Subject: Small indoor quadcopter, first complete toy from our plant

Hello,

We make components for toy brands and have our own toolroom and hand-assembly benches. We now want a complete toy of our own: a ready-to-fly quadcopter with lit ring guards, steered by a controller worn on the hand. It is for children from eight up, indoors. We plan 100,000 a year. The flying unit may cost us €10 at most, without controller and charger. Our benches have screwdrivers and simple presses, so nothing should need adjusting by hand.

The tray in the box takes 190 x 190 x 50 mm. Flying mass may be 80 g at most. It must fly for 0.11 h on a charge and draw no more than 28 W steadily at full power. It must still climb when the cell's voltage sags under load.

It has to take the cell from our existing range, and a child must be able to change it without tools. The cell gives 3.7 V and 600 mAh, measures 37.5 x 25.5 x 8.3 mm at most, weighs 14.5 g and has a two-pole BT2.0 plug. It is charged outside the craft. The controller uses 2.4 GHz. For the play set, the craft must also send infrared to all four sides and receive it (38 kHz) from below.

Children will fly it into walls. The blades must not touch a flat wall, and a guard must take a 30 N sideways hit. Allow for a 20 N press on the power button and a landing shock of 100 g. It should stand on carpet with 12 mm free under the belly.

Our colours are yellow with black trim on the guards, and the black must not rub off. The toy has to pass EN 71-1 and EN IEC 62115.

Please send us a proposal.

Regards,
Product manager

## Design

## What 80 g asks of each rotor

At the mass limit each rotor lifts 0.080 x 9.81 / 4 = 0.196 N. Four guarded rotors on an 85 mm square leave room for 68 mm propellers. Ideal hover power is then 0.93 W a rotor. With a figure of merit of 0.45, which is an assumption to be tested, the shaft needs 2.1 W. At about 11,500 rpm that is 1.7 mN m.

The other load cases are:
- 30 N sideways on a guard, worst at the outer corner, midway between two spokes.
- 80 g at 100 g, or 78 N, landing on one leg first.
- The cell at 100 g: 15 N on the battery door.
- 20 N on the power key.

## Four choices that fix the layout

| Question | Chosen | Alternative | Why it loses |
|---|---|---|---|
| Drive | 7 x 16 mm brushed motor, 11:30 gears | Same motor, direct | 1.7 / 0.59 mN m/A = 2.9 A, so 6 W of heat in the winding; geared it is 1.2 A and 1 W |
| Guard | Hollow ring with a lamp string inside | Solid clear ring | About 44 mm² x 247 mm of PP is nearly 10 g a ring, half the mass limit for four |
| Cell | Under the deck, between the legs | Above the board | It would lie between the canopy's power key and the switch on the board |
| Motor seat | In the moulding that holds the rotor's bearings | In the separate pod | The pod has 0.1 mm play; closing the gears by 0.1 mm uses 0.073 mm of backlash, and there is 0.06 |

Brushed motors also serve the €10 aim. Each needs one transistor, where a brushless motor needs a three-phase bridge.

## Rotor drive

The motor stands upright in the leg, 6.15 mm inboard of the rotor. The leg is needed anyway, so the motor adds no height.

- **Gears:** module 0.3, acetal. At the 2 A limit the motor gives 1.18 mN m, which is 0.72 N at the pinion's 1.65 mm pitch radius. Over 1.7 mm of face width, with a form factor of 0.3, the tooth sees about 5 MPa.
- **Torque:** 0.59 x 2 x 30/11 x 0.9 = 2.9 mN m at the rotor, against 1.7 needed to hover at 80 g.
- **Bearings:** two flanged bronze bushes in one bore. The shaft has 0.04 mm of clearance over 5.1 mm, so a blade tip can move 0.27 mm up or down.
- **Lift path:** propeller, screw head, shaft, the shaft's own head, lower bush. The gear's press fit carries none of it.
- **Well covers:** left open at the top, the gear wells would let in hair and carpet fluff. A 0.6 mm plate is pressed onto a ledge in each well. It lies 0.3 mm above the pinion and leaves 0.3 mm round the propeller's hub. The four weigh about 0.24 g.

On a stiff 3.7 V the rotors reach about 14,200 rpm. With 0.1 ohm in cell and leads they reach about 12,500 rpm. That lifts 1.3 times the estimated 70 g, or 1.2 times 80 g.

## Guards that meet the wall first

The ring's outside radius is 42.4 mm and the blade tip's is 34 mm, so the ring leads by 8.4 mm. The blades turn about 6 mm above the ring's upright outer face. The ring therefore still touches a wall first at 50° of tilt.

Between the two outer spokes the ring spans 68 mm. Taken as a plainly supported beam, 30 N gives 30 x 68 / 4 = 510 N mm. Two 0.8 mm walls, about 6 mm high and 5.3 mm apart, give 67 mm⁴ and 23 MPa. PP yields near 30 MPa.

PP suits the guards because it is tough and light and lets the lamps shine through. ABS is about a sixth denser, which would add some 5 g to the craft. Paint would rub off, so the black trim is a separate band. PP does not glue well, so eight pins are heat-staked inside the ring.

## Cell, board and key

The cell lies on the sliding door between stops 38.0 mm apart. A foam pad of 34 x 12 mm presses it down with about 2 N. The door's tongues overlap their rails by 0.8 mm. Under 15 N one tongue sees 15 x 0.6 / (25 x 0.8² / 6) = 3.4 MPa.

The board hangs under the canopy in four silicone grommets, because the rotors shake the frame at about 180 Hz and the inertial sensor must not follow. The power key is a 0.3 mm diaphragm in the canopy, so it needs no extra part. A post on the lower shell stops the board after 0.3 mm of travel.

## Pieces and how they are made

At 100,000 a year, moulds pay for every plastic part. They ask for thin, even walls (0.8 mm for most) and about 1° of draft along one vertical pull.

| Piece | Material | Process | What it asks of the shape |
|---|---|---|---|
| Upper shell | Yellow PP | Injection moulding | Gear wells open upward; channels and bosses open downward |
| Lower shell, door | Yellow PP | Injection moulding | Notches under the door's guides let the mould reach them |
| Motor pod | Yellow PP | Injection moulding | One slide for both slits |
| Ring band | Black PP | Injection moulding, staked | Straight pins |
| Propellers A, B | Black PP | Injection moulding | One mould for each hand |
| Pinion, rotor gear | Acetal | Injection moulding | Bores with lead-ins |
| Well cover | Yellow PP | Injection moulding | Flat plate, bevelled underneath to enter its seat |
| Rotor shaft | Cold-heading steel C10C | Cold heading, drilling, tapping, grinding, nickel plating | Head and flats formed from wire |
| Foot | Rubber | Rubber moulding | Parts at the shoulder |
| Board damper | Silicone | Rubber moulding | Flange soft enough to strip out |
| Cell pad, barometer plug | Foam | Die cutting | Plain outlines |
| Flight board | FR4 | Circuit board making | Surface parts on top, sockets underneath |

Motors, bushes, screws, plugs and lamps are bought. The cell comes from the customer's range.

## Wires

Each motor's two leads leave at the bottom, climb a duct beside the leg and run through a clip inside the inner spoke to a plug rated 2.5 A. A blocked motor would draw 3.7 / 0.72 = 5.1 A, so the board limits each to 2 A and stops all four. The lamp string's leads and those of the infrared emitter at each web's end share a second plug. The cell's socket hangs on a 30 mm flying lead, so it is mated outside the bay.

## Assembly and service

1. Into the upper shell go the bands, bushes and shafts, then the motors with their pinions, and the gears and well covers from above. Staking the bands needs a heated punch on a press, which the benches must add.
2. Lamp strings, emitters, barometer foam and board follow, and the leads are plugged in.
3. The lower shell takes four screws, then each pod three.
4. Propellers, cell and door go on last.

A propeller changes with one screw, once the grille that it still needs is off. A motor is harder: its plug is inside, and the pods' ears overlap the lower shell. All 16 underside screws must come out.

## Check against the brief

| Target | Verdict |
|---|---|
| 190 x 190 x 50 mm | Met with open rotors: 169.8 x 169.8 x 41.3 mm; the grilles must fit in the 8.7 mm of height that is left |
| 80 g | Estimated 70 g with the well covers, before grilles; to be weighed with them |
| 0.11 h | Hover draws about 3.3 A, so 0.6 / 3.3 = 0.18 h; hard flying to be tested |
| 28 W steady | Calculated (4 x 1.8 + 0.3) x 3.7 = 27.8 W; at a fresh cell's 4.2 V the same current makes 7.5 x 4.2 = 31.5 W, so the board must also cap the total power; no real margin, to be tested |
| Climb with sag | Calculated 1.3 times the weight at 70 g, with nothing in the rotors' air; thin, to be tested |
| Our cell, changed without tools | Fits: 38.0 mm between stops, 26.0 mm between guides, 9.0 mm high with the pad; that is glued to the cell, so every cell of the range needs one, or it must move to the bay's roof; whether a child can free the hook is to be tested |
| 2.4 GHz; infrared to four sides and from below | Provided for: radio on the board, four emitters at 90°, receiver facing down; range to be tested |
| Blades clear of a flat wall | Met for a light touch, up to about 50° of tilt; with the ring bent by a hard hit, to be tested |
| 30 N on a guard | 23 MPa by hand; spoke roots to be tested |
| 20 N on the key | To be tested: the stop post stands 5.5 mm beside the key's axis, and the switch carries the press |
| 100 g landing | Door 3.4 MPa, leg's end 15 MPa; bending of the spokes, which carry the 78 N onward, to be calculated before the moulds are cut; spokes and sideways landings to be tested |
| 12 mm under the belly | 14.7 mm under the door's grips on a hard floor; met on carpet if the feet sink less than 2.7 mm, to be tested |
| Black that cannot rub off | Met: coloured through |
| No adjusting | One moulding sets the gears' centres, which may close by 0.06 / 0.73 = 0.08 mm; not yet shown that moulding error, shaft play and run-out together stay below that |
| EN 71-1, EN IEC 62115 | Missed: fingers can reach the blades; the rest to be tested |
| €10 | Not costed: the parts list must be priced before release; served by brushed motors, moulded gears and a key without extra parts |

Three points need the test house early. The blades turn above the rings, so a finger can reach them from above, and between the spokes from below. Before release each rotor needs a grille that keeps a child's fingers out from above, from the side and from below; that the craft then stays within 80 g and still climbs has to be tested. This need is missed: the model doesn't have the grilles. To be worked out are the gaps between their ribs, ribs stiff enough to stay off the blades with no support in the middle, and a fastening that comes off for a new propeller. The four may weigh 80 - 70 = 10 g together. At 80 g the rotors lift 1.2 times the weight, so the grilles must cost well under a sixth of the lift. The battery door opens without a tool, as asked; whether EN IEC 62115 allows that for this cell is open. If not, the door needs a screw, and you would have to give up the tool-free change. The gear wells are covered, but 0.3 mm stays open round each hub; whether single hairs still get in is to be tested.

design.py (build123d, millimetres) builds the pieces and their assembly, and ends with product, the parts list, where each made piece names the folder of its shop programs. Its other words: bodies: what moves as one, the first standing still; joins: how the copies of a body hold; joints: a tree, each at 0 in the pose drawn; holds_by: the pair that keeps a setting, or hand, or load; couples: gears, screws, belts and cables; cables: drawn only; order: each copy with the way it comes from, and how far; show: about six seconds of the product at work; set: formed after fitting; yearly: how many are made in a year; spec: the ratings, loads, sizes and flows of such a product; drives: what moves each axis; balances: it walks, flies, swims or balances. Part 1 of 2:

FILE: design.py
import functools
import math

from build123d import *


# Layout
PITCH = 85  # rotor to rotor
HALF = PITCH / 2
ARM = HALF * math.sqrt(2)  # centre to rotor
WALL = 0.8
DRAFT = 1
SLOPE = math.tan(math.radians(DRAFT))
PLAY, LID_PLAY = 0.1, 0.2  # a side: of small moulded fits, and of the lower shell in the upper shell's rim
LEAD_IN = 0.3
SEAM_Z = 26  # rim of the upper shell
LID_Z = SEAM_Z + WALL  # top of the lower shell's plate
# Rotors: the way from each to the centre, its hand (1: anticlockwise from above), and where its first blade stands
ROTORS = {"front left": (45, -1, 49), "rear left": (135, 1, -1), "rear right": (225, -1, 24), "front right": (315, 1, 4)}
CORNERS = [Rot(0, 0, way) * Pos(-ARM, 0, 0) for way, _, _ in ROTORS.values()]  # on the rotor's axis, +x toward the centre
WEBS = [Rot(0, 0, 90 * k) for k in range(4)]

# Ring guards
RING_IN, RING_OUT, RING_TOP = 36.3, 42.4, 33.8
RING_EDGE_IN, RING_EDGE_OUT = 1.5, 2.2
BAND_IN, BAND_OUT, BAND_Z = 37.7, 40.3, 33.2
BAND_R = (BAND_IN + BAND_OUT) / 2
BAND_T, BAND_CROWN = 0.9, 0.2
BAND_PEG_D = 1.4
BAND_PIN_D, BAND_PINS, BAND_PIN_START, STAKE_D, STAKE_H = 1.2, 8, 22.5, 2.1, 0.6  # pins, heat-staked inside the ring
PRESS = 0.08  # on the diameter, of what is pressed into plastic
SPOKE_W, SPOKE_TOP, SPOKE_BEVEL, SPOKE_EDGE, SPOKE_ROOT = 5.8, 30.7, 1.7, 1.2, 4
WIRE_D, WIRE_Z, WIRE_CLIP_X = 0.8, 27.7, 27  # motor leads, AWG 26, and the slotted rib that holds them in the inner spoke
WIRE_WAY = (5, 4.7)  # the inner spoke's channel widens round its screw boss
SPOKES = (0, 120, 240)
STRING_R, STRING_Z, STRING_D, STRING_GAP = 39.3, 29.7, 1.0, 16  # lamp string, open 16 deg to each side of the inner spoke
LAMPS, LAMP_D = 8, 2.4
CLIPS = (90, 135, 180, 225, 270)  # slotted ribs that carry the string

# Webs and canopy
DECK_TOP, WEB_END, WEB_EDGE, WEB_HALF = 33, 57.2, 1, 5
WEB_BEVEL = (1.2, 0.35)  # under each web's end
CANOPY = ((31.5, 43.3, 2.8), (41.2, 44.7, 2.3))  # height, radius of the hollow side, radius of the tip
CANOPY_TOP, CANOPY_EDGE, CANOPY_FOOT = CANOPY[-1][0], 1.9, 0.7
KEY_X, KEY_D, KEY_RISE = 8, 10, 0.1
KEY_POST_D, KEY_GAP, SKIN = 1.8, 0.1, 0.6
KEY_SKIN, KEY_SKIN_D = 0.3, 14  # the key is a diaphragm, thinned from inside, and clicks at about 5 N
GATE_X, GATE_PAD = -5, (7, 0.5)  # a pad under the sprue
EYE_Z, EYE_D, EYE_X = 30, 3.4, 52.4  # infrared emitter: its height, its window, the back of its flange
EYE_NOTCH = 4.8
EYE_RIB_W, EYE_RIB_Z = 6, 29.3

# Screws, thread-forming
SCREW_D, SCREW_PITCH, SCREW_HEAD_D, SCREW_HEAD_H = 1.4, 0.45, 2.7, 1.15
POD_SCREW_L, FRAME_SCREW_L, BOARD_SCREW_L = 4, 5, 6
PILOT_D, CLEAR_D = 1.1, 1.6
POD_SCREWS = ((0, 15.9), (120, 8.8), (240, 8.8))  # spoke, distance from the rotor
SPOKE_BOSS_D, BOSS_D = 2.8, 3
WEB_BOSS_D, WEB_BOSS_Z, WEB_SEAT_Z = 4.4, 24.4, 25.7

# Gears
MODULE, PINION_TEETH, GEAR_TEETH, SHIFT, BACKLASH = 0.3, 11, 30, 0.3, 0.06
RATIO = GEAR_TEETH / PINION_TEETH
OFFSET = MODULE * (PINION_TEETH + GEAR_TEETH) / 2  # motor to rotor
PINION_Z, PINION_H, PINION_BORE = 29, 3.4, 0.98  # two flats in the bore are crushed by the shaft
GEAR_Z, GEAR_RIM_Z, GEAR_TOP, GEAR_HUB_D = 29.9, 30.1, 31.8, 3.6  # the hub leaves 0.2 of end play over the upper bush
GEAR_PRESS = 0.05

# Motor, shaft and bushes
MOTOR_D, MOTOR_L, MOTOR_FACE = 7, 16, 27.4
MOTOR_SHAFT_D, MOTOR_SHAFT_OUT, MOTOR_NOSE_D, MOTOR_CAP = 1, 5, 2.5, 0.4
MOTOR_Z = MOTOR_FACE - MOTOR_L
BUSH_BORE, BUSH_D, BUSH_L, BUSH_FLANGE_D, BUSH_FLANGE_T = 2, 3.5, 2.5, 4.5, 0.5
BOSS_Z, BOSS_TOP = 24.8, 29.2  # both bushes sit in one bore of the upper shell
SHAFT_D, SHAFT_TOP = 1.96, 38.3  # runs in 2 mm bushes; the propeller's screw seats on its end
FLATS, FLATS_Z = 1.65, 30.3  # two flats key gear and propeller; the gear stops on their shoulder
COLLAR_D, COLLAR_T, COLLAR_TOP = 3, 0.6, BOSS_Z - BUSH_FLANGE_T  # the shaft's head takes the lift into the lower bush
PROP_SCREW_D, PROP_SCREW_PITCH, PROP_SCREW_L, PROP_SCREW_HEAD_D, PROP_SCREW_HEAD_H = 1, 0.25, 3, 2.6, 0.8
TAP_DRILL, DRILL_DEPTH, TAP_DEPTH = 0.75, 4.3, 3.5

# Head of the pod, on the upper shell: radii about the rotor and about the motor
HEAD, HEAD_TOP, HEAD_EDGE = (6.5, 5), 33.3, 0.9
WELL, WELL_Z = (5.3, 3.7), MOTOR_FACE + WALL
COVER_T, COVER_LEDGE, COVER_GAP = 0.6, 0.3, 0.25  # the well's cover lies on a ledge, close round the propeller's hub
SLEEVE_D, HEAD_ROOM_X = 8.1, 4.4  # the motor's closed seat beside the bushes' boss, and where the hollow round it ends
PINION_HOLE_D, BUSH_BOSS_D = 4.8, 5.2
DOWEL_D, DOWEL_AT = 1.4, (-1, 4)

# Pod and leg
PAN, PAN_Z = (7, 5), 23.3
PAN_FLOOR = PAN_Z + WALL
KEEL, KEEL_Z = (2.7, 4.45), 18.8
LEG_R, LEG_Z = 4.6, 8
SHIN_R, ANKLE_R, ANKLE_Z = 3.4, 2.9, 1.3
SLIT_Y, SLIT_W, SLIT_Z, SLIT_TOP = 2.25, 1, 11.5, 18.3
DUCT_END, DUCT_W, DUCT_Z = 13.9, 4.2, 9
DUCT_EYE_X, DUCT_EYE = 11.3, (1.2, 1.8)
SUMP_D, SUMP_TOP = 5.6, MOTOR_Z - 0.6  # room for the leads; a motor that is 0.6 longer still clears its rim
GRIP_TOP, RELIEF_D = 17, 7.25  # the slit leg grips the motor's tail; above that it stands clear
EAR_W = 4.6
FOOT_D = 5.2
FOOT_SOCKET_D, FOOT_STEM_D, FOOT_STEM_L = 4, 4.2, 3

# Propeller
HUB_D, HUB_TOP, HUB_WAIST_Z, HUB_RECESS_D = 4.9, 39.3, 36.4, 3
HUB_PLAY = 0.04  # it slips over the shaft's flats
BLADES, BLADE_EDGE = 3, 0.5
BLADE = (  # radius; leading and trailing edge across; their heights; thickness; camber
    (1.2, 1.7, -1.6, 38.3, 37.0, 1.2, 0.1),
    (3.2, 1.8, -2.4, 38.3, 36.5, 1.1, 0.15),
    (5.5, 1.9, -4.3, 38.3, 35.6, 1.0, 0.25),
    (9.3, 2.0, -8.2, 38.3, 33.9, 0.9, 0.4),
    (31.6, 2.8, -3.1, 37.9, 35.8, 0.8, 0.2),
    (32.9, 2.4, -2.7, 37.8, 36.0, 0.8, 0.15),
    (33.7, 1.6, -1.9, 37.5, 36.3, 0.8, 0.1),
    (34, 0.6, -0.9, 37.2, 36.7, 0.7, 0.05),
)

# Belly and battery bay
RIDGE = ((SEAM_Z, 41.1, 49.5), (24.8, 42.1, 47.6))  # height, radius of the hollow side, end along the web
BELLY = ((25, 42.8, 1.2), (23.6, 43.9, 1))
BELLY_ROOM = ((LID_Z + 0.2, 42.3, 1.6), (24.4, 44.8, 0.8))
BELLY_RIBS, BELLY_RIB_PITCH = 3, 2.6  # lead the cell's weight from the bay's ends into the webs
BAY_L, BAY_W, BAY_R, BAY_Z = 47, 30, 8.2, 15.3
LIP_Y, LIP_FRONT, LIP_END, LIP_TOP = 13, -20.7, 15.7, BAY_Z + WALL
LIP_R = 2.7  # keeps the wall whole at the corner
NOTCH_X, NOTCH_L, NOTCH_Y, GUIDE_Z = 2.5, 4.8, 14, 17.15
RAMP_L, RAMP_H = 0.9, 0.35  # lead-ins on rails and guides
ROOF_W, ROOF_END, ROOF_RIBS, SPINE_L, SPINE_H = 14, 17.5, (-5, 5), 29, 2
STOP_FRONT, STOP_REAR = -19.1, 18.9  # the cell's stops are ribs on the end walls; the front ones also keep the door's nose down
STOP_T, STOP_FRONT_Y, STOP_REAR_Y, STOP_LEAD = 1.1, 9.5, 10.8, (0.5, 0.8)
STEADY_D, STEADY_GAP = 2.6, 0.3  # post that backs the board under the key
HOLDER, HOLDER_Y = (7.6, 9.9), 19.15  # the receiver's holder
HOLDER_MOUTH, HOLDER_MOUTH_Y = (5.5, 6.8), 19.4
HOLDER_ROOM, HOLDER_ROOM_Y = (5.9, 8.3), 19.05
VENT, VENT_X, VENT_Z = (5.6, 7.6), 28.5, 22  # the empty holder, open to the inside
BEACON_Y, BEACON_HOLE_D, BEACON_Z = -18, 5.4, 29  # red lamp, T-1 3/4

# Door
DOOR_PLAY, DOOR_T, DOOR_TOP = 0.2, 0.9, 17
TONGUE_IN, TONGUE_OUT, TONGUE_FRONT, TONGUE_FULL = 10.5, 13.8, -17.5, -14.5  # they widen and thicken from the front
NOSE_L = 1  # a rib across the nose runs under the front stops and is the hook's spring: 8 N on the grip bar free it
HOOK_W, HOOK_X, HOOK_TIP, HOOK_DEPTH = 8, -21.4, -22.3, 0.4  # its barb drops into a pocket in the front lip
BAR_X, BAR, GRIP_RISE = -17.7, (2.8, 8), 0.6
PAD_X, PAD = 12.6, (5.4, 8)
SCOOP_X, SCOOP_L, SCOOP_W, SCOOP_DEPTH = 20.2, 5.9, 18.4, 0.9

# Cell 802535
CELL_L, CELL_W, CELL_T, CELL_BOARD = 37, 25, 8, 2
CELL_X = (STOP_FRONT + STOP_REAR - CELL_L) / 2
CELL_PAD = (34, 12, 1.5)  # soft polyurethane, 5 kPa at a third's squeeze: it presses with 2 N
CELL_PAD_X = CELL_X + (CELL_L - CELL_BOARD) / 2

# Flight board; its own x points to the rear right rotor
BOARD, BOARD_R, BOARD_T, BOARD_Z, BOARD_TURN = 35.6, 5, 0.8, 30.6, 45
BOARD_TOP = BOARD_Z + BOARD_T
BOARD_AT = Rot(0, 0, BOARD_TURN) * Pos(0, 0, BOARD_Z)
MOUNT, MOUNT_HOLE_D = (13.6, -7.6), 3.4  # one of four
SPIGOT_D, SPIGOT_BORE, POST_RIB = 2.4, 1.5, 0.7
DAMPER_D, DAMPER_T, DAMPER_SQUEEZE = 4.4, 0.8, 0.1  # a grommet of 30 Shore A, with a flange on each face of the board; as fitted
WASHER_D, WASHER_T = 4, 0.25  # under the board screws' heads
PICO_PITCH, PICO_FRONT, PICO_NOSE, PICO_PLUG_OUT = 1.25, 4.5, 2.8, 1.2
MOTOR_PICO = (2, 4.15, 0.9, 3.6, 0.6)  # Hirose DF13: poles, width, length behind the pins, height, hole
LAMP_PICO = (4, 6.75, 1, 3.4, 0.5)  # Molex PicoBlade 53048 and 51021
PICO_X, MOTOR_PICO_Y, LAMP_PICO_Y = 11.5, -2.7, 4
BT_PITCH, BT, BT_MATED, BT_PIN_D, BT_PIN_L = 2, (3.2, 5.4, 6), 11, 1, 5  # BT2.0 cell connector
BT_X, PLUG_GRIP = 20.7, 0.04  # the mated pair lies across the bay behind the cell
PIGTAIL_X, PIGTAIL_D, PIGTAIL_HOLE_D = 20.2, 1.3, 1.2  # its flying lead is soldered into the board
RECEIVER, RECEIVER_Y, RECEIVER_Z, LENS_D, LENS_H = (5, 6.95, 2.8), 15.9, 17.3, 4, 2  # Vishay TSOP38238
RECEIVER_PIN_Y, RECEIVER_FOLD_PITCH = 19.3, 1.9
LED_PITCH, LED_HOLE_D = 2.54, 0.9
PIN_OUT = 0.9  # clipped leads over the board
SWITCH, SWITCH_H, SWITCH_BUTTON_D, SWITCH_TRAVEL = (4.2, 3.2, 1.8), 2.5, 2.2, 0.25
BAROMETER, BAROMETER_AT = (2, 2.5, 1), (7.3, 7.3)
FOAM_D, FOAM_H, FOAM_R = 5, 5, 1  # a plug of open-cell foam without glue screens the barometer from the draught
FINGER_T, FINGER_Z = 0.6, 33.4  # four fingers under the canopy hold it

LOW = (Align.CENTER, Align.CENTER, Align.MIN)
HIGH = (Align.CENTER, Align.CENTER, Align.MAX)


def up(z):
    return Plane.XY.offset(z)


def down(z):
    return Plane((0, 0, z), x_dir=(1, 0, 0), z_dir=(0, 0, -1))


def polar(r, angle):
    return r * math.cos(math.radians(angle)), r * math.sin(math.radians(angle))


def at(place, *point):
    return tuple(round(v, 3) for v in (place * Pos(*point)).position)


def turned(*profile):
    """A solid of revolution about z, from (radius, height) points."""
    with BuildPart() as solid:
        with BuildSketch(Plane.XZ):
            Polygon(*profile, align=None)
        revolve(axis=Axis.Z)
    return solid.part


def post(d, tip, root):
    """A drafted round post, d across at its tip."""
    return turned((0, tip), (d / 2, tip), (d / 2 + abs(root - tip) * SLOPE, root), (0, root))


def bore(d, mouth, end, lead=LEAD_IN):
    """A hole with a lead-in at its mouth."""
    way = math.copysign(lead, end - mouth)
    return turned((0, mouth - way), (d / 2 + lead, mouth - way), (d / 2 + lead, mouth), (d / 2, mouth + way), (d / 2, end), (0, end))


def flatted(more):
    """The section of the rotor shaft between its flats, larger by more."""
    with BuildSketch() as section:
        Circle((SHAFT_D + more) / 2)
        Rectangle(2 * SHAFT_D, FLATS + more, mode=Mode.INTERSECT)
    return section.sketch


def prism(y0, y1, *outline):
    """An outline of (x, z) points, from y0 to y1."""
    with BuildPart() as solid:
        with BuildSketch(Plane.XZ.offset(-y0)):
            Polygon(*outline, align=None)
        extrude(amount=y1 - y0, dir=(0, 1, 0))
    return solid.part


def egg(radii, inset=0):
    """The outline round a circle about the rotor and one about the motor."""
    first, second = (r - inset for r in radii)
    angle = math.degrees(math.acos((first - second) / OFFSET))
    (ax, ay), (bx, by) = polar(first, angle), polar(second, angle)
    with BuildSketch() as outline:
        with BuildLine():
            ThreePointArc((ax, ay), (-first, 0), (ax, -ay))
            Line((ax, -ay), (OFFSET + bx, -by))
            ThreePointArc((OFFSET + bx, -by), (OFFSET + second, 0), (OFFSET + bx, by))
            Line((OFFSET + bx, by), (ax, ay))
        make_face()
    return outline.sketch


def cushion(rows):
    """A four-pointed body whose hollow sides follow the rings."""
    with BuildPart() as solid:
        for z, side, tip in rows:
            centre = HALF - math.sqrt((side + tip) ** 2 - HALF**2)
            x, y = centre + (HALF - centre) * tip / (side + tip), HALF * tip / (side + tip)
            with BuildSketch(up(z)):
                with BuildLine():
                    for web in WEBS:
                        ThreePointArc(at(web, x, -y), at(web, centre + tip, 0), at(web, x, y))
                        ThreePointArc(at(web, x, y), at(web, *polar(ARM - side, 45)), at(web, y, x))
                make_face()
        loft(ruled=True)
    return solid.part


def webs_outline(end, half):
    with BuildSketch() as outline:
        Polygon(*[at(web, end, y)[:2] for web in WEBS for y in (-half, half)], align=None)
    return outline.sketch


def guard_body(inset):
    """One ring with its spokes: the outside, or, set in by a wall, the channel in them."""
    foot = SEAM_Z - inset
    top = BAND_Z - inset if inset else RING_TOP
    inner, outer = RING_IN + inset, RING_OUT - inset
    with BuildPart() as spoke:
        with BuildSketch(Plane.YZ.offset(SPOKE_ROOT)) as section:
            half = SPOKE_W / 2 - inset
            ends = [(half + inset * SLOPE, foot), (half - (SPOKE_TOP - inset - SEAM_Z) * SLOPE, SPOKE_TOP - inset)]
            Polygon(*ends, *[(-y, z) for y, z in ends[::-1]], align=None)
            chamfer(section.vertices().group_by(Axis.Y)[-1], SPOKE_BEVEL - 0.6 * inset)
            fillet(section.vertices().filter_by(lambda corner: corner.Y > SEAM_Z + 1), SPOKE_EDGE - inset)
        extrude(amount=BAND_R - SPOKE_ROOT)
    with BuildPart() as guard:
        with PolarLocations(0, len(SPOKES)):
            add(spoke.part)
        with BuildSketch(up(SEAM_Z - 2)):
            add(egg(HEAD, WALL - inset))
        extrude(amount=HEAD_TOP - SEAM_Z, mode=Mode.SUBTRACT)
        with BuildSketch(Plane.XZ.rotated((0, 0, 60))) as section:
            lean = (top - SEAM_Z) * SLOPE
            Polygon((inner - inset * SLOPE, foot), (outer + inset * SLOPE, foot), (outer - lean, top), (inner + lean, top), align=None)
            fillet(section.vertices().group_by(Axis.Y)[-1].sort_by(Axis.X)[-1], RING_EDGE_OUT - 1.2 * inset)
            fillet(section.vertices().group_by(Axis.Y)[-1].sort_by(Axis.X)[0], RING_EDGE_IN - inset)
        revolve(axis=Axis.Z)
    return guard.part


def deck_body(inset):
    """The webs between the rings, with the canopy."""
    with BuildPart() as deck:
        with BuildSketch(up(SEAM_Z - inset)):
            add(webs_outline(WEB_END - inset, WEB_HALF))
        extrude(amount=DECK_TOP - SEAM_Z, taper=DRAFT)
        fillet(deck.edges().group_by(Axis.Z)[-1].filter_by(lambda edge: edge.length < 3 * WEB_HALF), WEB_EDGE - inset * 0.8)
        with Locations(*CORNERS):
            Cylinder(STRING_R + 0.7, 2 * CANOPY_TOP, mode=Mode.SUBTRACT)
        (foot, side, tip), (_, top_side, top_tip) = CANOPY
        add(cushion([(foot - inset, side + inset, tip - inset / 2), (CANOPY_TOP - inset * SKIN / WALL, top_side + inset, top_tip - inset)]))
        fillet(deck.edges().group_by(Axis.Z)[-1], CANOPY_EDGE - inset)
        if inset:  # the inside of the canopy's foot is bevelled, clear of the motor transistors
            add(cushion([(DECK_TOP - inset - 0.1, side + 0.1, tip), (DECK_TOP + 0.1, side + 0.3 + 1.4 * inset, tip - 0.6)]))
        else:
            fillet(deck.faces().filter_by(Plane.XY).sort_by(Axis.Z)[-2].inner_wires()[0].edges(), CANOPY_FOOT)
    return deck.part


@functools.cache
def shell_body(inset):
    with BuildPart() as body:
        add(deck_body(inset))
        with Locations(*CORNERS):
            add(guard_body(inset))
    return body.part


def pod_head():
    """The open gear well where the spokes meet. One moulding holds both bushes and the motor, and so sets the mesh."""
    with BuildPart() as head:
        with BuildSketch(up(SEAM_Z)):
            add(egg(HEAD))
        extrude(amount=HEAD_TOP - SEAM_Z, taper=DRAFT)
        fillet(head.edges().group_by(Axis.Z)[-1], HEAD_EDGE)
        with BuildSketch(down(HEAD_TOP)):
            add(egg(WELL))
        extrude(amount=HEAD_TOP - WELL_Z, taper=DRAFT, mode=Mode.SUBTRACT)
        with BuildSketch(up(HEAD_TOP - COVER_T)):
            add(egg(WELL, -COVER_LEDGE))
        extrude(amount=2 * COVER_T, mode=Mode.SUBTRACT)
        with BuildSketch(up(SEAM_Z)):
            add(egg(HEAD, WALL))
            with Locations((HEAD_ROOM_X, 0)):
                Rectangle(2 * HEAD[0], 2 * HEAD[0], align=(Align.MIN, Align.CENTER), mode=Mode.SUBTRACT)
        extrude(amount=MOTOR_FACE - SEAM_Z, mode=Mode.SUBTRACT)
        with Locations(up(BOSS_Z)):
            Cylinder(BUSH_BOSS_D / 2, BOSS_TOP - BOSS_Z, align=LOW)
            with Locations((OFFSET, 0)):
                Cylinder(SLEEVE_D / 2, MOTOR_FACE - BOSS_Z, align=LOW)
        for mouth in (BOSS_Z, BOSS_TOP):
            add(bore(BUSH_D - PRESS, mouth, MOTOR_FACE, 0.2), mode=Mode.SUBTRACT)
        with Locations((OFFSET, 0)):
            add(bore(MOTOR_D - PRESS, BOSS_Z, MOTOR_FACE, 0.2), mode=Mode.SUBTRACT)
            add(bore(PINION_HOLE_D, MOTOR_FACE, HEAD_TOP), mode=Mode.SUBTRACT)
        with Locations(*[(DOWEL_AT[0], side * DOWEL_AT[1], MOTOR_FACE) for side in (-1, 1)]):
            Cylinder(DOWEL_D / 2 + PLAY, WALL, align=LOW, mode=Mode.SUBTRACT)
    return head.part


def wire_way(more=0):
    """Room for the motor's leads on each side of the inner spoke's boss."""
    with BuildPart() as way:
        with BuildSketch(up(SEAM_Z)):
            with Locations((POD_SCREWS[0][1], 0)):
                RectangleRounded(WIRE_WAY[0] + more, WIRE_WAY[1] + more, 1)
        extrude(amount=WIRE_Z + WIRE_D - SEAM_Z + more / 2)
    return way.part


def guard_fittings():
    """Screw bosses, stops and the leads' clip in the spokes, and the string's clips in the ring."""
    ceiling = BAND_Z - WALL / 2
    with BuildPart() as clip:
        with BuildSketch(Plane.YZ.offset(RING_IN + WALL * 0.7)):
            half, root = WALL / 2, WALL / 2 + (ceiling - LID_Z) * SLOPE
            Polygon((-half, LID_Z), (half, LID_Z), (root, ceiling - 0.2), (-root, ceiling - 0.2), align=None)
        extrude(amount=RING_OUT - RING_IN - WALL * 1.5)
        with BuildSketch(Plane.XZ):
            with Locations((STRING_R, STRING_Z - 2)):
                SlotCenterToCenter(4, STRING_D, rotation=90)
        extrude(amount=WALL, both=True, mode=Mode.SUBTRACT)
    with BuildPart() as fittings:
        with Locations(*[Rot(0, 0, angle) for angle in CLIPS]):
            add(clip.part)
        for angle, reach in POD_SCREWS:
            with Locations(Rot(0, 0, angle) * Pos(reach, 0)):
                add(post(SPOKE_BOSS_D, SEAM_Z, SPOKE_TOP - WALL * 0.7))
                with Locations((SPOKE_BOSS_D / 2 + 0.5, 0, LID_Z)):
                    Box(2, WALL, SPOKE_TOP - WALL / 2 - LID_Z, align=LOW)
        with BuildSketch(Plane.YZ.offset(WIRE_CLIP_X)) as rib:
            with Locations((0, LID_Z)):
                Rectangle(SPOKE_W - WALL, SPOKE_TOP - WALL / 2 - LID_Z, align=(Align.CENTER, Align.MIN))
            chamfer(rib.vertices().group_by(Axis.Y)[-1], SPOKE_BEVEL - 0.2)
            with Locations((0, WIRE_Z + WIRE_D / 2)):
                Rectangle(2 * WIRE_D, SPOKE_W, align=(Align.CENTER, Align.MAX), mode=Mode.SUBTRACT)
        extrude(amount=WALL / 2, both=True)
    return fittings.part


def eye_cradle():
    """The two ribs that hold an infrared emitter by its flange."""
    with BuildPart() as cradle:
        for x, gap in ((EYE_X - WALL, 3.2), (EYE_X + 1.1, 3)):
            with BuildSketch(Plane.YZ.offset(x)):
                with Locations((0, EYE_RIB_Z)):
                    Rectangle(EYE_RIB_W, DECK_TOP - WALL / 2 - EYE_RIB_Z, align=(Align.CENTER, Align.MIN))
                with Locations((0, EYE_Z - 1)):
                    SlotCenterToCenter(2, gap, rotation=90, mode=Mode.SUBTRACT)
            extrude(amount=WALL)
    return cradle.part


def eye_notch(play=0):
    """The gap in a web's end wall, which the lower shell's tongue fills."""
    half = EYE_NOTCH / 2 - play
    with BuildSketch() as notch:
        Polygon((-half, SEAM_Z), (half, SEAM_Z), (half - 0.2, EYE_Z - play / 2), (0.2 - half, EYE_Z - play / 2), align=None)
    return notch.sketch


def eye_window():
    with BuildPart() as window:
        with BuildSketch(Plane.YZ.offset(WEB_END - 2 * WALL)):
            add(eye_notch())
            with Locations((0, EYE_Z)):
                Circle(EYE_D / 2)
        extrude(amount=2.5 * WALL)
    return window.part


MOUNTS = [Rot(0, 0, BOARD_TURN + 90 * k) * Pos(*MOUNT) for k in range(4)]


def board_post():
    """The screw seats on the spigot's end, which sets the damper's squeeze and the key's gap; a rib backs the damper's flange."""
    roof, shoulder, end = CANOPY_TOP - KEY_SKIN + 0.05, BOARD_TOP + DAMPER_T, BOARD_Z - DAMPER_T
    with BuildPart() as mount:
        add(post(BOSS_D, shoulder, roof))
        with BuildSketch(up(shoulder)):
            Rectangle(POST_RIB, DAMPER_D)
        extrude(amount=roof - shoulder, taper=-DRAFT / 2)
        with Locations(up(end)):
            Cylinder(SPIGOT_D / 2, shoulder - end, align=LOW)
        chamfer(mount.edges().group_by(Axis.Z)[0], 0.1)
    return mount.part


def foam_seat():
    """A cross of ribs that ends in four fingers."""
    with BuildPart() as seat:
        with BuildSketch(up(FINGER_Z)):
            for angle in (0, 90):
                Rectangle(FOAM_D + 2 * WALL, FINGER_T, rotation=angle)
        extrude(amount=CANOPY_TOP - SKIN / 2 - FINGER_Z, taper=-DRAFT / 2)
        add(bore(FOAM_D - 2 * PLAY, FINGER_Z, BOARD_TOP + FOAM_H), mode=Mode.SUBTRACT)
    return seat.part


def key_dome():
    """A low dome in the skin, and the post that it pushes down."""
    crown, rim, roof = (0, CANOPY_TOP + KEY_RISE), (KEY_D / 2, CANOPY_TOP), CANOPY_TOP - SKIN / 2
    with BuildPart() as key:
        with BuildSketch(Plane.XZ):
            with BuildLine():
                RadiusArc(crown, rim, (KEY_D**2 / 4 + KEY_RISE**2) / (2 * KEY_RISE))
                Polyline(rim, (KEY_D / 2, roof), (0, roof), crown)
            make_face()
        revolve(axis=Axis.Z)
        add(post(KEY_POST_D, BOARD_TOP + SWITCH_H + KEY_GAP, CANOPY_TOP))
    return key.part


def key_hollow(skin):
    """The ring that is taken from inside, round the post, and leaves skin."""
    ceiling, under, root = CANOPY_TOP - skin, CANOPY_TOP - SKIN - 0.1, KEY_POST_D / 2 + 0.3
    inner, rim = (root + 0.3, ceiling + 0.9 * KEY_RISE), (KEY_D / 2, ceiling)
    with BuildPart() as hollow:
        with BuildSketch(Plane.XZ):
            with BuildLine():
                RadiusArc(inner, rim, KEY_D**2 / (8 * KEY_RISE))
                Polyline(rim, (KEY_SKIN_D / 2, ceiling), (KEY_SKIN_D / 2 + 1, under), (root, under), inner)
            make_face()
        revolve(axis=Axis.Z)
    return hollow.part


@functools.cache
def make_upper_shell():
    roof, shoulder, end = CANOPY_TOP - SKIN / 2, BOARD_TOP + DAMPER_T, BOARD_Z - DAMPER_T
    with BuildPart() as shell:
        add(shell_body(0))
        add(shell_body(WALL), mode=Mode.SUBTRACT)
        with Locations(*CORNERS):
            add(wire_way(), mode=Mode.SUBTRACT)
            add(pod_head())
            add(guard_fittings())
            # groove for the band, with its peg and pin holes
            add(turned((BAND_IN, BAND_Z), (BAND_OUT, BAND_Z), (BAND_OUT, RING_TOP + 1), (BAND_IN, RING_TOP + 1)), mode=Mode.SUBTRACT)
            with Locations((BAND_R, 0, BAND_Z)):
                Cylinder(BAND_PEG_D / 2, BAND_T + BAND_CROWN, align=LOW)
            with PolarLocations(BAND_R, BAND_PINS, BAND_PIN_START), Locations(up(BAND_Z)):
                Cylinder(BAND_PIN_D / 2 + PLAY, WALL + STAKE_H, align=HIGH, mode=Mode.SUBTRACT)
            with Locations(*[polar(reach, angle) for angle, reach in POD_SCREWS]):
                add(bore(PILOT_D, SEAM_Z, SPOKE_TOP - WALL, 0.2), mode=Mode.SUBTRACT)
        # each web: screw boss, emitter's cradle and window
        with Locations(*WEBS):
            add(eye_cradle())
            add(eye_window(), mode=Mode.SUBTRACT)
            with Locations((HALF, 0)):
                add(post(BOSS_D, LID_Z, DECK_TOP - WALL / 2))
                add(bore(PILOT_D, LID_Z, DECK_TOP - WALL, 0.2), mode=Mode.SUBTRACT)
        # power key, and the pad under the sprue
        with Locations((KEY_X, 0)):
            add(key_dome())
            add(key_hollow(KEY_SKIN), mode=Mode.SUBTRACT)
        with Locations((GATE_X, 0, roof)):
            Cone(1, GATE_PAD[0] / 2 + 1, GATE_PAD[1] + SKIN / 2, align=HIGH)
        # posts for the board, and the seat of the barometer's foam
        with Locations(*MOUNTS):
            add(board_post())
            add(turned((0, end), (SPIGOT_BORE / 2 + 0.03, end), (SPIGOT_BORE / 2, shoulder), (PILOT_D / 2 + 0.02, shoulder + 0.2), (PILOT_D / 2 - 0.06, CANOPY_TOP - WALL), (0, CANOPY_TOP - WALL)), mode=Mode.SUBTRACT)
        with Locations(Rot(0, 0, BOARD_TURN) * Pos(*BAROMETER_AT)):
            add(foam_seat())
    return shell.part


def bay_body(inset, foot):
    with BuildPart() as bay:
        with BuildSketch(down(SEAM_Z)):
            RectangleRounded(BAY_L - 2 * inset, BAY_W - 2 * inset, BAY_R - inset)
        extrude(amount=SEAM_Z - foot, taper=DRAFT)
        if inset:
            with BuildSketch(up(SEAM_Z)):
                RectangleRounded(BAY_L - 2 * inset, BAY_W - 2 * inset, BAY_R - inset)
            extrude(amount=2 * WALL)
    return bay.part


def bay_mouth(inset=0):
    """The opening between the rails."""
    with BuildSketch() as mouth:
        with Locations((LIP_FRONT + inset, 0)):
            Rectangle(LIP_END - LIP_FRONT + 1, 2 * (LIP_Y - inset), align=(Align.MIN, Align.CENTER))
        fillet(mouth.vertices().group_by(Axis.X)[0], LIP_R - inset)
    return mouth.sketch


def block(foot, top, z0, z1):
    """A drafted block between two rectangles, each (x0, x1, y0, y1)."""
    with BuildPart() as solid:
        for (x0, x1, y0, y1), z in ((foot, z0), (top, z1)):
            with BuildSketch(up(z)):
                Polygon((x0, y0), (x1, y0), (x1, y1), (x0, y1), align=None)
        loft(ruled=True)
    return solid.part


def chute(size, x, y, top, foot):
    """A rectangular tube's outside or inside, narrowing downward."""
    with BuildPart() as solid:
        with BuildSketch(down(top)):
            with Locations((x, -y)):
                RectangleRounded(*size, 0.6)
        extrude(amount=top - foot, taper=DRAFT)
    return solid.part


def lid_corner():
    """The strips that close one ring and its spokes."""
    with BuildPart() as corner:
        with BuildSketch(up(SEAM_Z)):
            Circle(RING_OUT - WALL - LID_PLAY)
            Circle(RING_IN + WALL + LID_PLAY, mode=Mode.SUBTRACT)
            for angle, reach in POD_SCREWS:
                with Locations(Rot(0, 0, angle) * Pos(reach, 0)):
                    Rectangle(STRING_R - reach, SPOKE_W - 2 * (WALL + LID_PLAY), align=(Align.MIN, Align.CENTER))
                    Circle(SPOKE_BOSS_D / 2 + PLAY, mode=Mode.SUBTRACT)
        extrude(amount=WALL)
        # tongues that wedge into the clips and keep the string up
        with BuildPart(mode=Mode.PRIVATE) as tongue:
            with Locations((STRING_R, 0, LID_Z)):
                Box(STRING_D + PRESS, 1.2, STRING_Z - STRING_D / 2 - LID_Z, align=LOW)
            chamfer(tongue.edges().group_by(Axis.Z)[-1].filter_by(Axis.Y), 0.2)
        with Locations(*[Rot(0, 0, angle) for angle in CLIPS]):
            add(tongue.part)
    return corner.part


def lid_web():
    """The tongue and the saddle under one infrared emitter."""
    with BuildPart() as web:
        with BuildSketch(Plane.YZ.offset(WEB_END - 2 * WALL)):
            add(eye_notch(PLAY))
        extrude(amount=2 * WALL)
        add(block((WEB_END - 3 * WALL, WEB_END - WALL - 0.1, -3, 3), (WEB_END - 3 * WALL, WEB_END - WALL, -3, 3), LID_Z, EYE_Z), mode=Mode.SUBTRACT)
        add(block((WEB_END, WEB_END + 1, -3, 3), (WEB_END - 0.1, WEB_END + 1, -3, 3), LID_Z, EYE_Z), mode=Mode.SUBTRACT)
        with Locations(Pos(WEB_END, 0, EYE_Z) * Rot(0, 90, 0)):
            Cylinder(EYE_D / 2, 4 * WALL, mode=Mode.SUBTRACT)
        add(prism(-3, 3, (WEB_END - WEB_BEVEL[0], SEAM_Z), (WEB_END, SEAM_Z), (WEB_END, SEAM_Z + WEB_BEVEL[1])), mode=Mode.SUBTRACT)
        with Locations((EYE_X + 1.9, 0, SEAM_Z)):
            Box(WALL, 2.4, EYE_Z - 1.5 - SEAM_Z, align=LOW)
    return web.part


def holder_funnel():
    """Leads the receiver into its holder."""
    (width, length), top = HOLDER_ROOM, BELLY_ROOM[1][0]
    with BuildPart() as funnel:
        for z, more in ((top - 1.2, -0.3), (top + 0.3, 0.7), (LID_Z, 0.8)):
            with BuildSketch(up(z)):
                with Locations((0, HOLDER_ROOM_Y - length / 2 + 0.4 - more / 4)):
                    RectangleRounded(width + more, length - 0.4 + more / 2, 0.6 + more / 2, align=(Align.CENTER, Align.MIN))
        loft(ruled=True)
    return funnel.part


def hook_pocket():
    with BuildPart() as pocket:
        with Locations((HOOK_X + PLAY, 0, LIP_TOP)):
            Box(HOOK_X - HOOK_TIP + PLAY + DOOR_PLAY, HOOK_W + 2 * DOOR_PLAY, HOOK_DEPTH + PLAY / 2, align=(Align.MAX, Align.CENTER, Align.MAX))
    return pocket.part


def bay_roof():
    """The cross over the cell, with its spine and the door's guides."""
    lean = (LID_Z - BAY_Z) * SLOPE
    x0, x1, wall = NOTCH_X - NOTCH_L / 2, NOTCH_X + NOTCH_L / 2, BAY_W / 2 - WALL / 2
    with BuildPart() as roof:
        with BuildSketch(up(SEAM_Z)):
            with Locations((LIP_FRONT + 0.5, 0)):
                Rectangle(ROOF_END - LIP_FRONT - 0.5, ROOF_W, align=(Align.MIN, Align.CENTER))
            with Locations(*[(LIP_FRONT, y) for y in ROOF_RIBS]):
                Rectangle(2, WALL)
            with Locations((NOTCH_X, 0)):
                Rectangle(NOTCH_L - 2 * lean, 2 * wall)
        extrude(amount=WALL)
        for side in (-1, 1):
            add(block((x0, x1, *sorted((side * (LIP_Y + 0.2), side * wall))), (x0 + lean, x1 - lean, *sorted((side * LIP_Y, side * wall))), GUIDE_Z, SEAM_Z))
        add(prism(-wall, wall, (x1 - RAMP_L, GUIDE_Z), (x1, GUIDE_Z), (x1, GUIDE_Z + RAMP_H)), mode=Mode.SUBTRACT)
        front = -BAY_L / 2 + WALL / 2
        for y in ROOF_RIBS:
            add(block((front, LIP_FRONT - 0.2, y - WALL / 2 - lean, y + WALL / 2 + lean), (front, LIP_FRONT, y - WALL / 2, y + WALL / 2), LIP_TOP, SEAM_Z))
        add(block((NOTCH_X - SPINE_L / 2, NOTCH_X + SPINE_L / 2, -WALL / 2, WALL / 2), (NOTCH_X - SPINE_L / 4, NOTCH_X + SPINE_L / 4, 0.05 - WALL / 2, WALL / 2 - 0.05), LID_Z, LID_Z + SPINE_H))
        with Locations((NOTCH_X, 0)):
            add(post(STEADY_D, BOARD_Z - STEADY_GAP, LID_Z))
    return roof.part


def cell_stops():
    """Two ribs on each end wall, with lead-ins for the cell; the front ones stand on the lip and overhang the door's nose."""
    lean, end, (lead_l, lead_h) = (SEAM_Z - LIP_TOP) * SLOPE / 2, BAY_L / 2, STOP_LEAD
    with BuildPart() as stops:
        for side in (-1, 1):
            for x0, x1, y, foot in ((-end, STOP_FRONT, side * STOP_FRONT_Y, LIP_TOP), (STOP_REAR, end, side * STOP_REAR_Y, GUIDE_Z)):
                add(block((x0, x1, y - STOP_T / 2, y + STOP_T / 2), (x0 + lean, x1 - lean, y - STOP_T / 2 + lean, y + STOP_T / 2 - lean), foot, SEAM_Z))
        add(prism(
            -BAY_W, BAY_W, (LIP_FRONT, BAY_Z), (LIP_FRONT, GUIDE_Z), (STOP_FRONT - lead_l, GUIDE_Z), (STOP_FRONT, GUIDE_Z + lead_h),
            (STOP_REAR, GUIDE_Z + lead_h), (STOP_REAR + lead_l, GUIDE_Z), (STOP_REAR + lead_l, BAY_Z),
        ), mode=Mode.SUBTRACT)
        add(bay_body(WALL / 2, BAY_Z), mode=Mode.INTERSECT)
    return stops.part


@functools.cache
def make_lower_shell():
    with BuildPart() as ridge:
        for z, _, end in RIDGE:
            with BuildSketch(up(z)):
                add(webs_outline(end, WEB_HALF - 1))
        loft(ruled=True)
        with Locations(*CORNERS):
            add(turned((0, RIDGE[0][0]), *[(side, z) for z, side, _ in RIDGE], (0, RIDGE[1][0])), mode=Mode.SUBTRACT)
    with BuildPart() as room:
        add(cushion(BELLY_ROOM))
        with Locations(up(LID_Z)), GridLocations(0, BELLY_RIB_PITCH, 1, BELLY_RIBS):
            Box(PITCH, WALL, LID_Z - BAY_Z, align=HIGH, mode=Mode.SUBTRACT)
    with BuildPart() as shell:
        with BuildSketch(up(SEAM_Z)):
            add(webs_outline(WEB_END - WALL - LID_PLAY, WEB_HALF))
            with GridLocations(PITCH, PITCH, 2, 2):
                Circle(STRING_R, mode=Mode.SUBTRACT)
        extrude(amount=WALL)
        with Locations(*CORNERS):
            add(lid_corner())
        add(ridge.part)
        add(cushion(BELLY))
        add(chute(HOLDER, 0, HOLDER_Y, BELLY[0][0] + 0.2, BAY_Z))
        add(room.part, mode=Mode.SUBTRACT)
        with Locations(*WEBS):
            add(lid_web())
            with Locations((HALF, 0)):
                add(post(WEB_BOSS_D, WEB_BOSS_Z, SEAM_Z))
                add(turned((0, WEB_BOSS_Z), (SCREW_HEAD_D / 2 + 0.15, WEB_BOSS_Z), (SCREW_HEAD_D / 2 + 0.1, WEB_SEAT_Z), (CLEAR_D / 2, WEB_SEAT_Z), (CLEAR_D / 2, LID_Z), (0, LID_Z)), mode=Mode.SUBTRACT)
        # battery bay, the two holders and the red lamp's opening
        add(bay_body(0, BAY_Z))
        add(chute(VENT, VENT_X, 0, SEAM_Z, VENT_Z))
        add(bay_body(WALL, LIP_TOP), mode=Mode.SUBTRACT)
        add(chute(HOLDER_ROOM, 0, HOLDER_ROOM_Y, LID_Z, LIP_TOP), mode=Mode.SUBTRACT)
        add(chute(HOLDER_MOUTH, 0, HOLDER_MOUTH_Y, LIP_TOP, BAY_Z), mode=Mode.SUBTRACT)
        add(holder_funnel(), mode=Mode.SUBTRACT)
        add(chute([v - 2 * WALL for v in VENT], VENT_X, 0, LID_Z, VENT_Z), mode=Mode.SUBTRACT)
        with Locations((0, BEACON_Y)):
            add(bore(BEACON_HOLE_D, BELLY_ROOM[1][0], VENT_Z, 0.1), mode=Mode.SUBTRACT)
        # rails, their notches, and the way in for the door
        with BuildSketch(up(BAY_Z)):
            add(bay_mouth())
            with Locations((NOTCH_X, 0)):
                Rectangle(NOTCH_L, 2 * NOTCH_Y)
        extrude(amount=LIP_TOP - BAY_Z, mode=Mode.SUBTRACT)
        with Locations((LIP_END, 0, BAY_Z)):
            Box(BAY_R + 1, BAY_W, GUIDE_Z - BAY_Z, align=(Align.MIN, Align.CENTER, Align.MIN), mode=Mode.SUBTRACT)
        for x in (LIP_END, NOTCH_X - NOTCH_L / 2):
            add(prism(-NOTCH_Y, NOTCH_Y, (x - RAMP_L, LIP_TOP), (x, LIP_TOP - RAMP_H), (x, LIP_TOP)), mode=Mode.SUBTRACT)
        add(bay_roof())
        add(cell_stops())
        add(hook_pocket(), mode=Mode.SUBTRACT)
    return shell.part


def tongue_ramp(side):
    """What is taken off the underside of a tongue's front end."""
    under = BAY_Z + DOOR_T
    return prism(*sorted((side * (LIP_Y - DOOR_PLAY), side * BAY_W)), (TONGUE_FRONT, under), (TONGUE_FULL + 1, under), (TONGUE_FRONT, under + RAMP_H))


def make_door():
    shrink = (SEAM_Z - BAY_Z) * SLOPE
    nose, shoulder, under = LIP_FRONT + DOOR_PLAY, LIP_END + DOOR_PLAY, BAY_Z + DOOR_T
    with BuildPart() as door:
        with BuildSketch(up(BAY_Z)):
            add(bay_mouth(DOOR_PLAY))
        extrude(amount=DOOR_T)
        with BuildSketch(up(BAY_Z)):
            RectangleRounded(BAY_L - 2 * shrink, BAY_W - 2 * shrink, BAY_R - shrink)
            with Locations((shoulder, 0)):
                Rectangle(BAY_L, BAY_W, align=(Align.MIN, Align.CENTER), mode=Mode.INTERSECT)
        extrude(amount=DOOR_TOP - BAY_Z)
        # tongues that run on the rails, and the rib across the nose
        with BuildSketch(up(under)):
            add(bay_mouth(DOOR_PLAY))
            with Locations((nose + NOSE_L, 0)):
                Rectangle(BAY_L, 2 * TONGUE_IN, align=(Align.MIN, Align.CENTER), mode=Mode.SUBTRACT)
            for side in (-1, 1):
                Polygon(*[(x, side * y) for x, y in ((TONGUE_FRONT, LIP_Y - DOOR_PLAY), (shoulder, LIP_Y - DOOR_PLAY), (shoulder, TONGUE_OUT), (TONGUE_FULL, TONGUE_OUT))][::side], align=None)
        extrude(amount=DOOR_TOP - under)
        for side in (-1, 1):
            add(tongue_ramp(side), mode=Mode.SUBTRACT)
        add(prism(-BAY_W, BAY_W, (nose, DOOR_TOP - LEAD_IN), (nose + LEAD_IN, DOOR_TOP), (nose, DOOR_TOP)), mode=Mode.SUBTRACT)
        # the hook lifts the cell and rides up over the front lip; a press on the grip bar lifts it out again
        barb = LIP_TOP - HOOK_DEPTH
        add(prism(
            -HOOK_W / 2, HOOK_W / 2, (nose + NOSE_L, under), (nose + NOSE_L, DOOR_TOP), (HOOK_X, DOOR_TOP), (HOOK_TIP, under + LEAD_IN),
            (HOOK_TIP, under), (HOOK_X - 0.15, barb), (HOOK_X, barb), (HOOK_X, under),
        ))
        # grip bar and thumb pad
        with BuildSketch(down(BAY_Z)) as grips:
            with Locations((PAD_X, 0)):
                Rectangle(*PAD, align=(Align.MAX, Align.CENTER))
            fillet(grips.vertices().group_by(Axis.X)[0], PAD[1] / 2 - 0.5)
            fillet(grips.vertices().group_by(Axis.X)[-1], 0.7)
            with Locations((BAR_X, 0)):
                RectangleRounded(*BAR, 0.7)
        extrude(amount=GRIP_RISE, taper=20)
        # scoop for the finger nail
        rim = (SCOOP_W**2 / 4 + SCOOP_L**2) / (2 * SCOOP_L)
        with BuildPart(mode=Mode.PRIVATE) as scoop:
            with BuildSketch(Plane.XZ):
                with BuildLine():
                    ThreePointArc((rim, BAY_Z), (rim - SCOOP_L / 2, BAY_Z + SCOOP_DEPTH * 0.65), (rim - SCOOP_L, BAY_Z + SCOOP_DEPTH))
                    Polyline((rim - SCOOP_L, BAY_Z + SCOOP_DEPTH), (rim - SCOOP_L, BAY_Z - 1), (rim, BAY_Z - 1), (rim, BAY_Z))
                make_face()
            revolve(axis=Axis.Z)
            split(bisect_by=Plane.YZ.offset(SCOOP_L - rim - 0.05), keep=Keep.BOTTOM)
        with Locations((SCOOP_X - SCOOP_L + rim, 0)):
            add(scoop.part, mode=Mode.SUBTRACT)
    return door.part


def staked_pin():
    under = BAND_Z - WALL
    return turned((0, under - STAKE_H), (STAKE_D / 2, under - STAKE_H), (STAKE_D / 2, under), (BAND_PIN_D / 2, under), (BAND_PIN_D / 2, BAND_Z), (0, BAND_Z))


def band_on(pin):
    edge = BAND_Z + BAND_T
    inner, outer = BAND_IN + PLAY, BAND_OUT - PLAY
    with BuildPart() as band:
        with BuildSketch(Plane.XZ.rotated((0, 0, 180))):
            with BuildLine():
                Polyline((inner, edge), (inner, BAND_Z), (outer, BAND_Z), (outer, edge))
                ThreePointArc((outer, edge), (BAND_R, edge + BAND_CROWN), (inner, edge))
            make_face()
        revolve(axis=Axis.Z)
        with PolarLocations(BAND_R, BAND_PINS, BAND_PIN_START):
            add(pin)
        with Locations((BAND_R, 0, BAND_Z)):
            Cylinder(BAND_PEG_D / 2 + PLAY, 2 * BAND_T, align=LOW, mode=Mode.SUBTRACT)
    return band.part


def make_band():
    return band_on(staked_pin())


def duct(inset, foot):
    with BuildPart() as solid:
        with BuildSketch(down(SEAM_Z)):
            with Locations((OFFSET, 0)):
                RectangleRounded(DUCT_END - inset - OFFSET, DUCT_W - 2 * inset, 1.3 - inset, align=(Align.MIN, Align.CENTER))
        extrude(amount=SEAM_Z - foot, taper=DRAFT * 0.6)
    return solid.part


def slits():
    with BuildPart() as solid:
        with Locations(*[(OFFSET, side * SLIT_Y, SLIT_Z) for side in (-1, 1)]):
            Box(LEG_R, SLIT_W, SLIT_TOP - SLIT_Z, align=(Align.MAX, Align.CENTER, Align.MIN))
    return solid.part

@functools.cache
def make_pod():
    seat = (MOTOR_D - PRESS) / 2
    with BuildPart() as pod:
        with BuildSketch(down(SEAM_Z)):
            add(egg(PAN))
        extrude(amount=SEAM_Z - PAN_Z, taper=DRAFT)
        fillet(pod.edges().group_by(Axis.Z)[0], 0.3)
        with BuildSketch(down(PAN_Z)):
            add(egg(KEEL))
        extrude(amount=PAN_Z - KEEL_Z, taper=DRAFT)
        fillet(pod.edges().group_by(Axis.Z)[0], 0.4)
        with BuildPart(mode=Mode.PRIVATE) as leg:
            add(turned((0, ANKLE_Z), (ANKLE_R, ANKLE_Z), (SHIN_R, LEG_Z), (LEG_R - (PAN_Z - LEG_Z) * SLOPE, LEG_Z), (LEG_R, PAN_Z), (0, PAN_Z)))
            fillet(leg.edges().filter_by(GeomType.CIRCLE).filter_by(lambda edge: edge.center().Z < KEEL_Z and abs(edge.radius - SHIN_R) > 0.1), 0.4)
        with Locations((OFFSET, 0)):
            add(leg.part)
        add(duct(0, DUCT_Z))
        # three ears
        with BuildSketch(down(SEAM_Z)):
            for angle, reach in POD_SCREWS:
                with Locations(Rot(0, 0, angle) * Pos(reach / 2 + 2, 0)):
                    SlotCenterToCenter(reach - 4, EAR_W)
        extrude(amount=WALL)
        with Locations(*[(*polar(reach, angle), SEAM_Z) for angle, reach in POD_SCREWS]):
            Cylinder(CLEAR_D / 2, WALL, align=HIGH, mode=Mode.SUBTRACT)
        # the hollows of pan and keel, which cover the bushes' boss and the shaft's head, and the dowels
        for outline, floor in ((egg(PAN, WALL), PAN_FLOOR), (egg(KEEL, WALL - PLAY), KEEL_Z + WALL)):
            with BuildSketch(down(SEAM_Z)):
                add(outline)
            extrude(amount=SEAM_Z - floor, taper=DRAFT, mode=Mode.SUBTRACT)
        with Locations(*[(DOWEL_AT[0], side * DOWEL_AT[1]) for side in (-1, 1)]):
            add(turned((0, PAN_FLOOR), (DOWEL_D / 2 + 0.15, PAN_FLOOR), (DOWEL_D / 2, MOTOR_FACE - 0.3), (DOWEL_D / 2, WELL_Z - LEAD_IN), (DOWEL_D / 2 - 0.25, WELL_Z), (0, WELL_Z)))
        # the grip on the motor's tail, the leads' way, and the foot's socket
        with Locations((OFFSET, 0)):
            add(turned((0, LEG_Z + WALL), (SUMP_D / 2, LEG_Z + WALL), (SUMP_D / 2 + 0.1, SUMP_TOP), (seat, SUMP_TOP), (seat, GRIP_TOP), (RELIEF_D / 2 - 0.05, GRIP_TOP + 0.5), (RELIEF_D / 2, KEEL_Z + WALL), (0, KEEL_Z + WALL)), mode=Mode.SUBTRACT)
            add(turned((0, ANKLE_Z), (FOOT_SOCKET_D / 2 + 0.15, ANKLE_Z), (FOOT_SOCKET_D / 2, ANKLE_Z + LEAD_IN), (FOOT_SOCKET_D / 2, ANKLE_Z + FOOT_STEM_L), (FOOT_SOCKET_D / 2 - 0.1, LEG_Z), (0, LEG_Z)), mode=Mode.SUBTRACT)
        add(duct(WALL, DUCT_Z + WALL), mode=Mode.SUBTRACT)
        with Locations((OFFSET, 0, LEG_Z + WALL)):
            Box(LEG_R - WALL - 0.3, DUCT_EYE[1], 2 * WALL, align=(Align.MIN, Align.CENTER, Align.MIN), mode=Mode.SUBTRACT)
        with Locations((OFFSET, 0, DUCT_Z)):
            Box(DUCT_EYE_X + DUCT_EYE[0] / 2 - OFFSET, DUCT_EYE[1], WALL, align=(Align.MIN, Align.CENTER, Align.MIN), mode=Mode.SUBTRACT)
        add(slits(), mode=Mode.SUBTRACT)
    return pod.part


def make_foot():
    with BuildPart() as foot:
        Cylinder(FOOT_D / 2, ANKLE_Z, align=LOW)
        fillet(foot.edges().group_by(Axis.Z)[0], 0.5)
        with Locations(up(ANKLE_Z)):
            Cylinder(FOOT_STEM_D / 2, FOOT_STEM_L, align=LOW)
        chamfer(foot.edges().group_by(Axis.Z)[-1], 0.4)
    return foot.part


def teeth(count, shift):
    """Involute teeth of 20 deg with fully rounded roots, the first on +x."""
    pitch = MODULE * count / 2
    base, tip, root = pitch * math.cos(math.radians(20)), pitch + MODULE * (1 + shift), pitch - MODULE * (1.4 - shift)

    def half(r):
        involute = lambda a: math.tan(a) - a
        thick = MODULE * (math.pi / 2 + 2 * shift * math.tan(math.radians(20))) - BACKLASH / 2
        return math.degrees(thick / (2 * pitch) + involute(math.radians(20)) - involute(math.acos(min(base / r, 1))))

    flank = [base + (tip - base) * k for k in (0, 0.45, 1)]
    with BuildSketch() as outline:
        with BuildLine():
            for k in range(count):
                angle, step = 360 * k / count, 360 / count
                for side in (-1, 1):
                    ThreePointArc(*[polar(r, angle + side * half(r)) for r in flank])
                ThreePointArc(polar(tip, angle - half(tip)), polar(tip, angle), polar(tip, angle + half(tip)))
                ThreePointArc(polar(base, angle + half(base)), polar(root, angle + step / 2), polar(base, angle + step - half(base)))
        make_face()
    return outline.sketch


def make_pinion():
    with BuildPart() as pinion:
        with BuildSketch(up(PINION_Z)):
            add(teeth(PINION_TEETH, SHIFT))
        extrude(amount=PINION_H)
        with BuildSketch(up(PINION_Z)):
            Circle(PINION_BORE / 2)
            Rectangle(MOTOR_SHAFT_D - PRESS, 2 * PINION_BORE, mode=Mode.INTERSECT)
        extrude(amount=PINION_H, mode=Mode.SUBTRACT)
        with Locations(up(PINION_Z)):
            Cone(PINION_BORE / 2 + LEAD_IN, 0, PINION_BORE / 2 + LEAD_IN, align=LOW, mode=Mode.SUBTRACT)
    return pinion.part


def make_gear():
    with BuildPart() as gear:
        with BuildSketch(up(GEAR_RIM_Z)):
            add(teeth(GEAR_TEETH, -SHIFT))
        extrude(amount=GEAR_TOP - GEAR_RIM_Z)
        with Locations(up(GEAR_Z)):
            Cylinder(GEAR_HUB_D / 2, GEAR_RIM_Z - GEAR_Z, align=LOW)
        add(bore(SHAFT_D + HUB_PLAY, GEAR_Z, FLATS_Z), mode=Mode.SUBTRACT)
        with BuildSketch(up(FLATS_Z)):
            add(flatted(-GEAR_PRESS))
        extrude(amount=GEAR_TOP - FLATS_Z, mode=Mode.SUBTRACT)
    return gear.part


def make_well_cover():
    """It keeps hair and fluff off the gears; the propeller's hub turns in its hole."""
    with BuildPart() as cover:
        with BuildSketch(up(HEAD_TOP - COVER_T)):
            add(egg(WELL, -COVER_LEDGE - PRESS / 2))
            Circle(HUB_D / 2 + COVER_GAP, mode=Mode.SUBTRACT)
        extrude(amount=COVER_T)
        chamfer(cover.edges().group_by(Axis.Z)[0], 0.15)
    return cover.part


def shaft_profile():
    r, collar, foot = SHAFT_D / 2, COLLAR_D / 2, COLLAR_TOP - COLLAR_T
    return [(0, foot), (collar - 0.2, foot), (collar, foot + 0.2), (collar, COLLAR_TOP), (r, COLLAR_TOP), (r, SHAFT_TOP - 0.5), (r - 0.2, SHAFT_TOP), (0, SHAFT_TOP)]


def make_shaft():
    with BuildPart() as shaft:
        add(turned(*shaft_profile()))
        with Locations(up(FLATS_Z)), GridLocations(0, FLATS + SHAFT_D, 1, 2):
            Box(SHAFT_D, SHAFT_D, SHAFT_TOP - FLATS_Z, align=LOW, mode=Mode.SUBTRACT)
        floor = SHAFT_TOP - DRILL_DEPTH
        add(turned((0, floor - TAP_DRILL * 0.3), (TAP_DRILL / 2, floor), (TAP_DRILL / 2, SHAFT_TOP - TAP_DEPTH), (PROP_SCREW_D / 2, SHAFT_TOP - TAP_DEPTH), (PROP_SCREW_D / 2, SHAFT_TOP), (0, SHAFT_TOP)), mode=Mode.SUBTRACT)
    return shaft.part


def blade(hand):
    """One blade along +x; its leading edge lies toward hand * y."""
    with BuildPart() as solid:
        for r, lead, trail, lead_z, trail_z, thick, camber in BLADE:
            middle, edge = (lead_z + trail_z) / 2 + camber, BLADE_EDGE / 2
            with BuildSketch(Plane.YZ.offset(r)):
                with BuildLine():
                    for side in (-1, 1):
                        Spline((hand * lead, lead_z + side * edge), (hand * (lead + trail) / 2, middle + side * thick / 2), (hand * trail, trail_z + side * edge))
                    for y, z in ((lead, lead_z), (trail, trail_z)):
                        Line((hand * y, z - edge), (hand * y, z + edge))
                make_face()
        loft(ruled=True)
    return solid.part


def propeller(hand):
    with BuildPart() as prop:
        add(turned((0, GEAR_TOP), (HUB_D / 2 - (HUB_WAIST_Z - GEAR_TOP) * SLOPE, GEAR_TOP), (HUB_D / 2, HUB_WAIST_Z), (HUB_D / 2, HUB_TOP), (0, HUB_TOP)))
        fillet(prop.edges().group_by(Axis.Z)[-1], 0.3)
        with PolarLocations(0, BLADES):
            add(blade(hand))
        with BuildSketch(up(GEAR_TOP)):
            add(flatted(HUB_PLAY))
        extrude(amount=SHAFT_TOP - GEAR_TOP, mode=Mode.SUBTRACT)
        with Locations(up(GEAR_TOP)):
            Cone(SHAFT_D / 2 + LEAD_IN, 0, SHAFT_D / 2 + LEAD_IN, align=LOW, mode=Mode.SUBTRACT)
        with Locations(up(SHAFT_TOP)):
            Cylinder(HUB_RECESS_D / 2, HUB_TOP - SHAFT_TOP, align=LOW, mode=Mode.SUBTRACT)
    return prop.part


def make_propeller_a():
    return propeller(-1)


def make_propeller_b():
    return propeller(1)


def make_damper():
    flange = DAMPER_T + DAMPER_SQUEEZE
    with BuildPart() as damper:
        with Locations(up(-flange), up(BOARD_T)):
            Cylinder(DAMPER_D / 2, flange, align=LOW)
        Cylinder(MOUNT_HOLE_D / 2, BOARD_T, align=LOW)
        Hole(SPIGOT_D / 2 - PLAY)  # stretched over the spigot
    return damper.part


def make_cell_pad():
    with BuildPart() as pad:
        with BuildSketch():
            RectangleRounded(*CELL_PAD[:2], FOAM_R)
        extrude(amount=CELL_PAD[2])
    return pad.part


def make_barometer_foam():
    with BuildPart() as plug:
        Cylinder(FOAM_D / 2, FOAM_H, align=LOW)
    return plug.part


# The sockets hang under the board, mouths toward the rotors
MOTOR_SOCKETS = [corner * Pos(ARM - PICO_X, -MOTOR_PICO_Y, BOARD_Z) * Rot(0, 180, 0) for corner in CORNERS]
LAMP_SOCKETS = [corner * Pos(ARM - PICO_X, -LAMP_PICO_Y, BOARD_Z) * Rot(0, 180, 0) for corner in CORNERS]
CELL_SOCKET = Pos(BT_X, BT_MATED / 2, DOOR_TOP + BT[1] / 2) * Rot(90, 0, 0)
BEACON_AT = Pos(0, BEACON_Y, BEACON_Z) * Rot(180, 0, 0)


def row(count, pitch):
    return [(k - (count - 1) / 2) * pitch for k in range(count)]


def on_board(place, *point):
    return at(BOARD_AT.inverse() * place, *point)[:2]


def make_board():
    pins = {
        **{hole: [on_board(place, 0, y) for place in places for y in row(poles, PICO_PITCH)] for places, (poles, *_, hole) in ((MOTOR_SOCKETS, MOTOR_PICO), (LAMP_SOCKETS, LAMP_PICO))},
        PIGTAIL_HOLE_D: [on_board(Pos(), PIGTAIL_X, y) for y in row(2, BT_PITCH)],
        LED_HOLE_D: [on_board(BEACON_AT, x, 0) for x in row(2, LED_PITCH)] + [on_board(Pos(), x, RECEIVER_PIN_Y) for x in row(3, LED_PITCH)],
        MOUNT_HOLE_D: [on_board(place, 0, 0) for place in MOUNTS],
    }
    with BuildPart() as board:
        with BuildSketch():
            RectangleRounded(BOARD, BOARD, BOARD_R)
            for d, places in pins.items():
                with Locations(*places):
                    Circle(d / 2, mode=Mode.SUBTRACT)
        extrude(amount=BOARD_T)
    return board.part
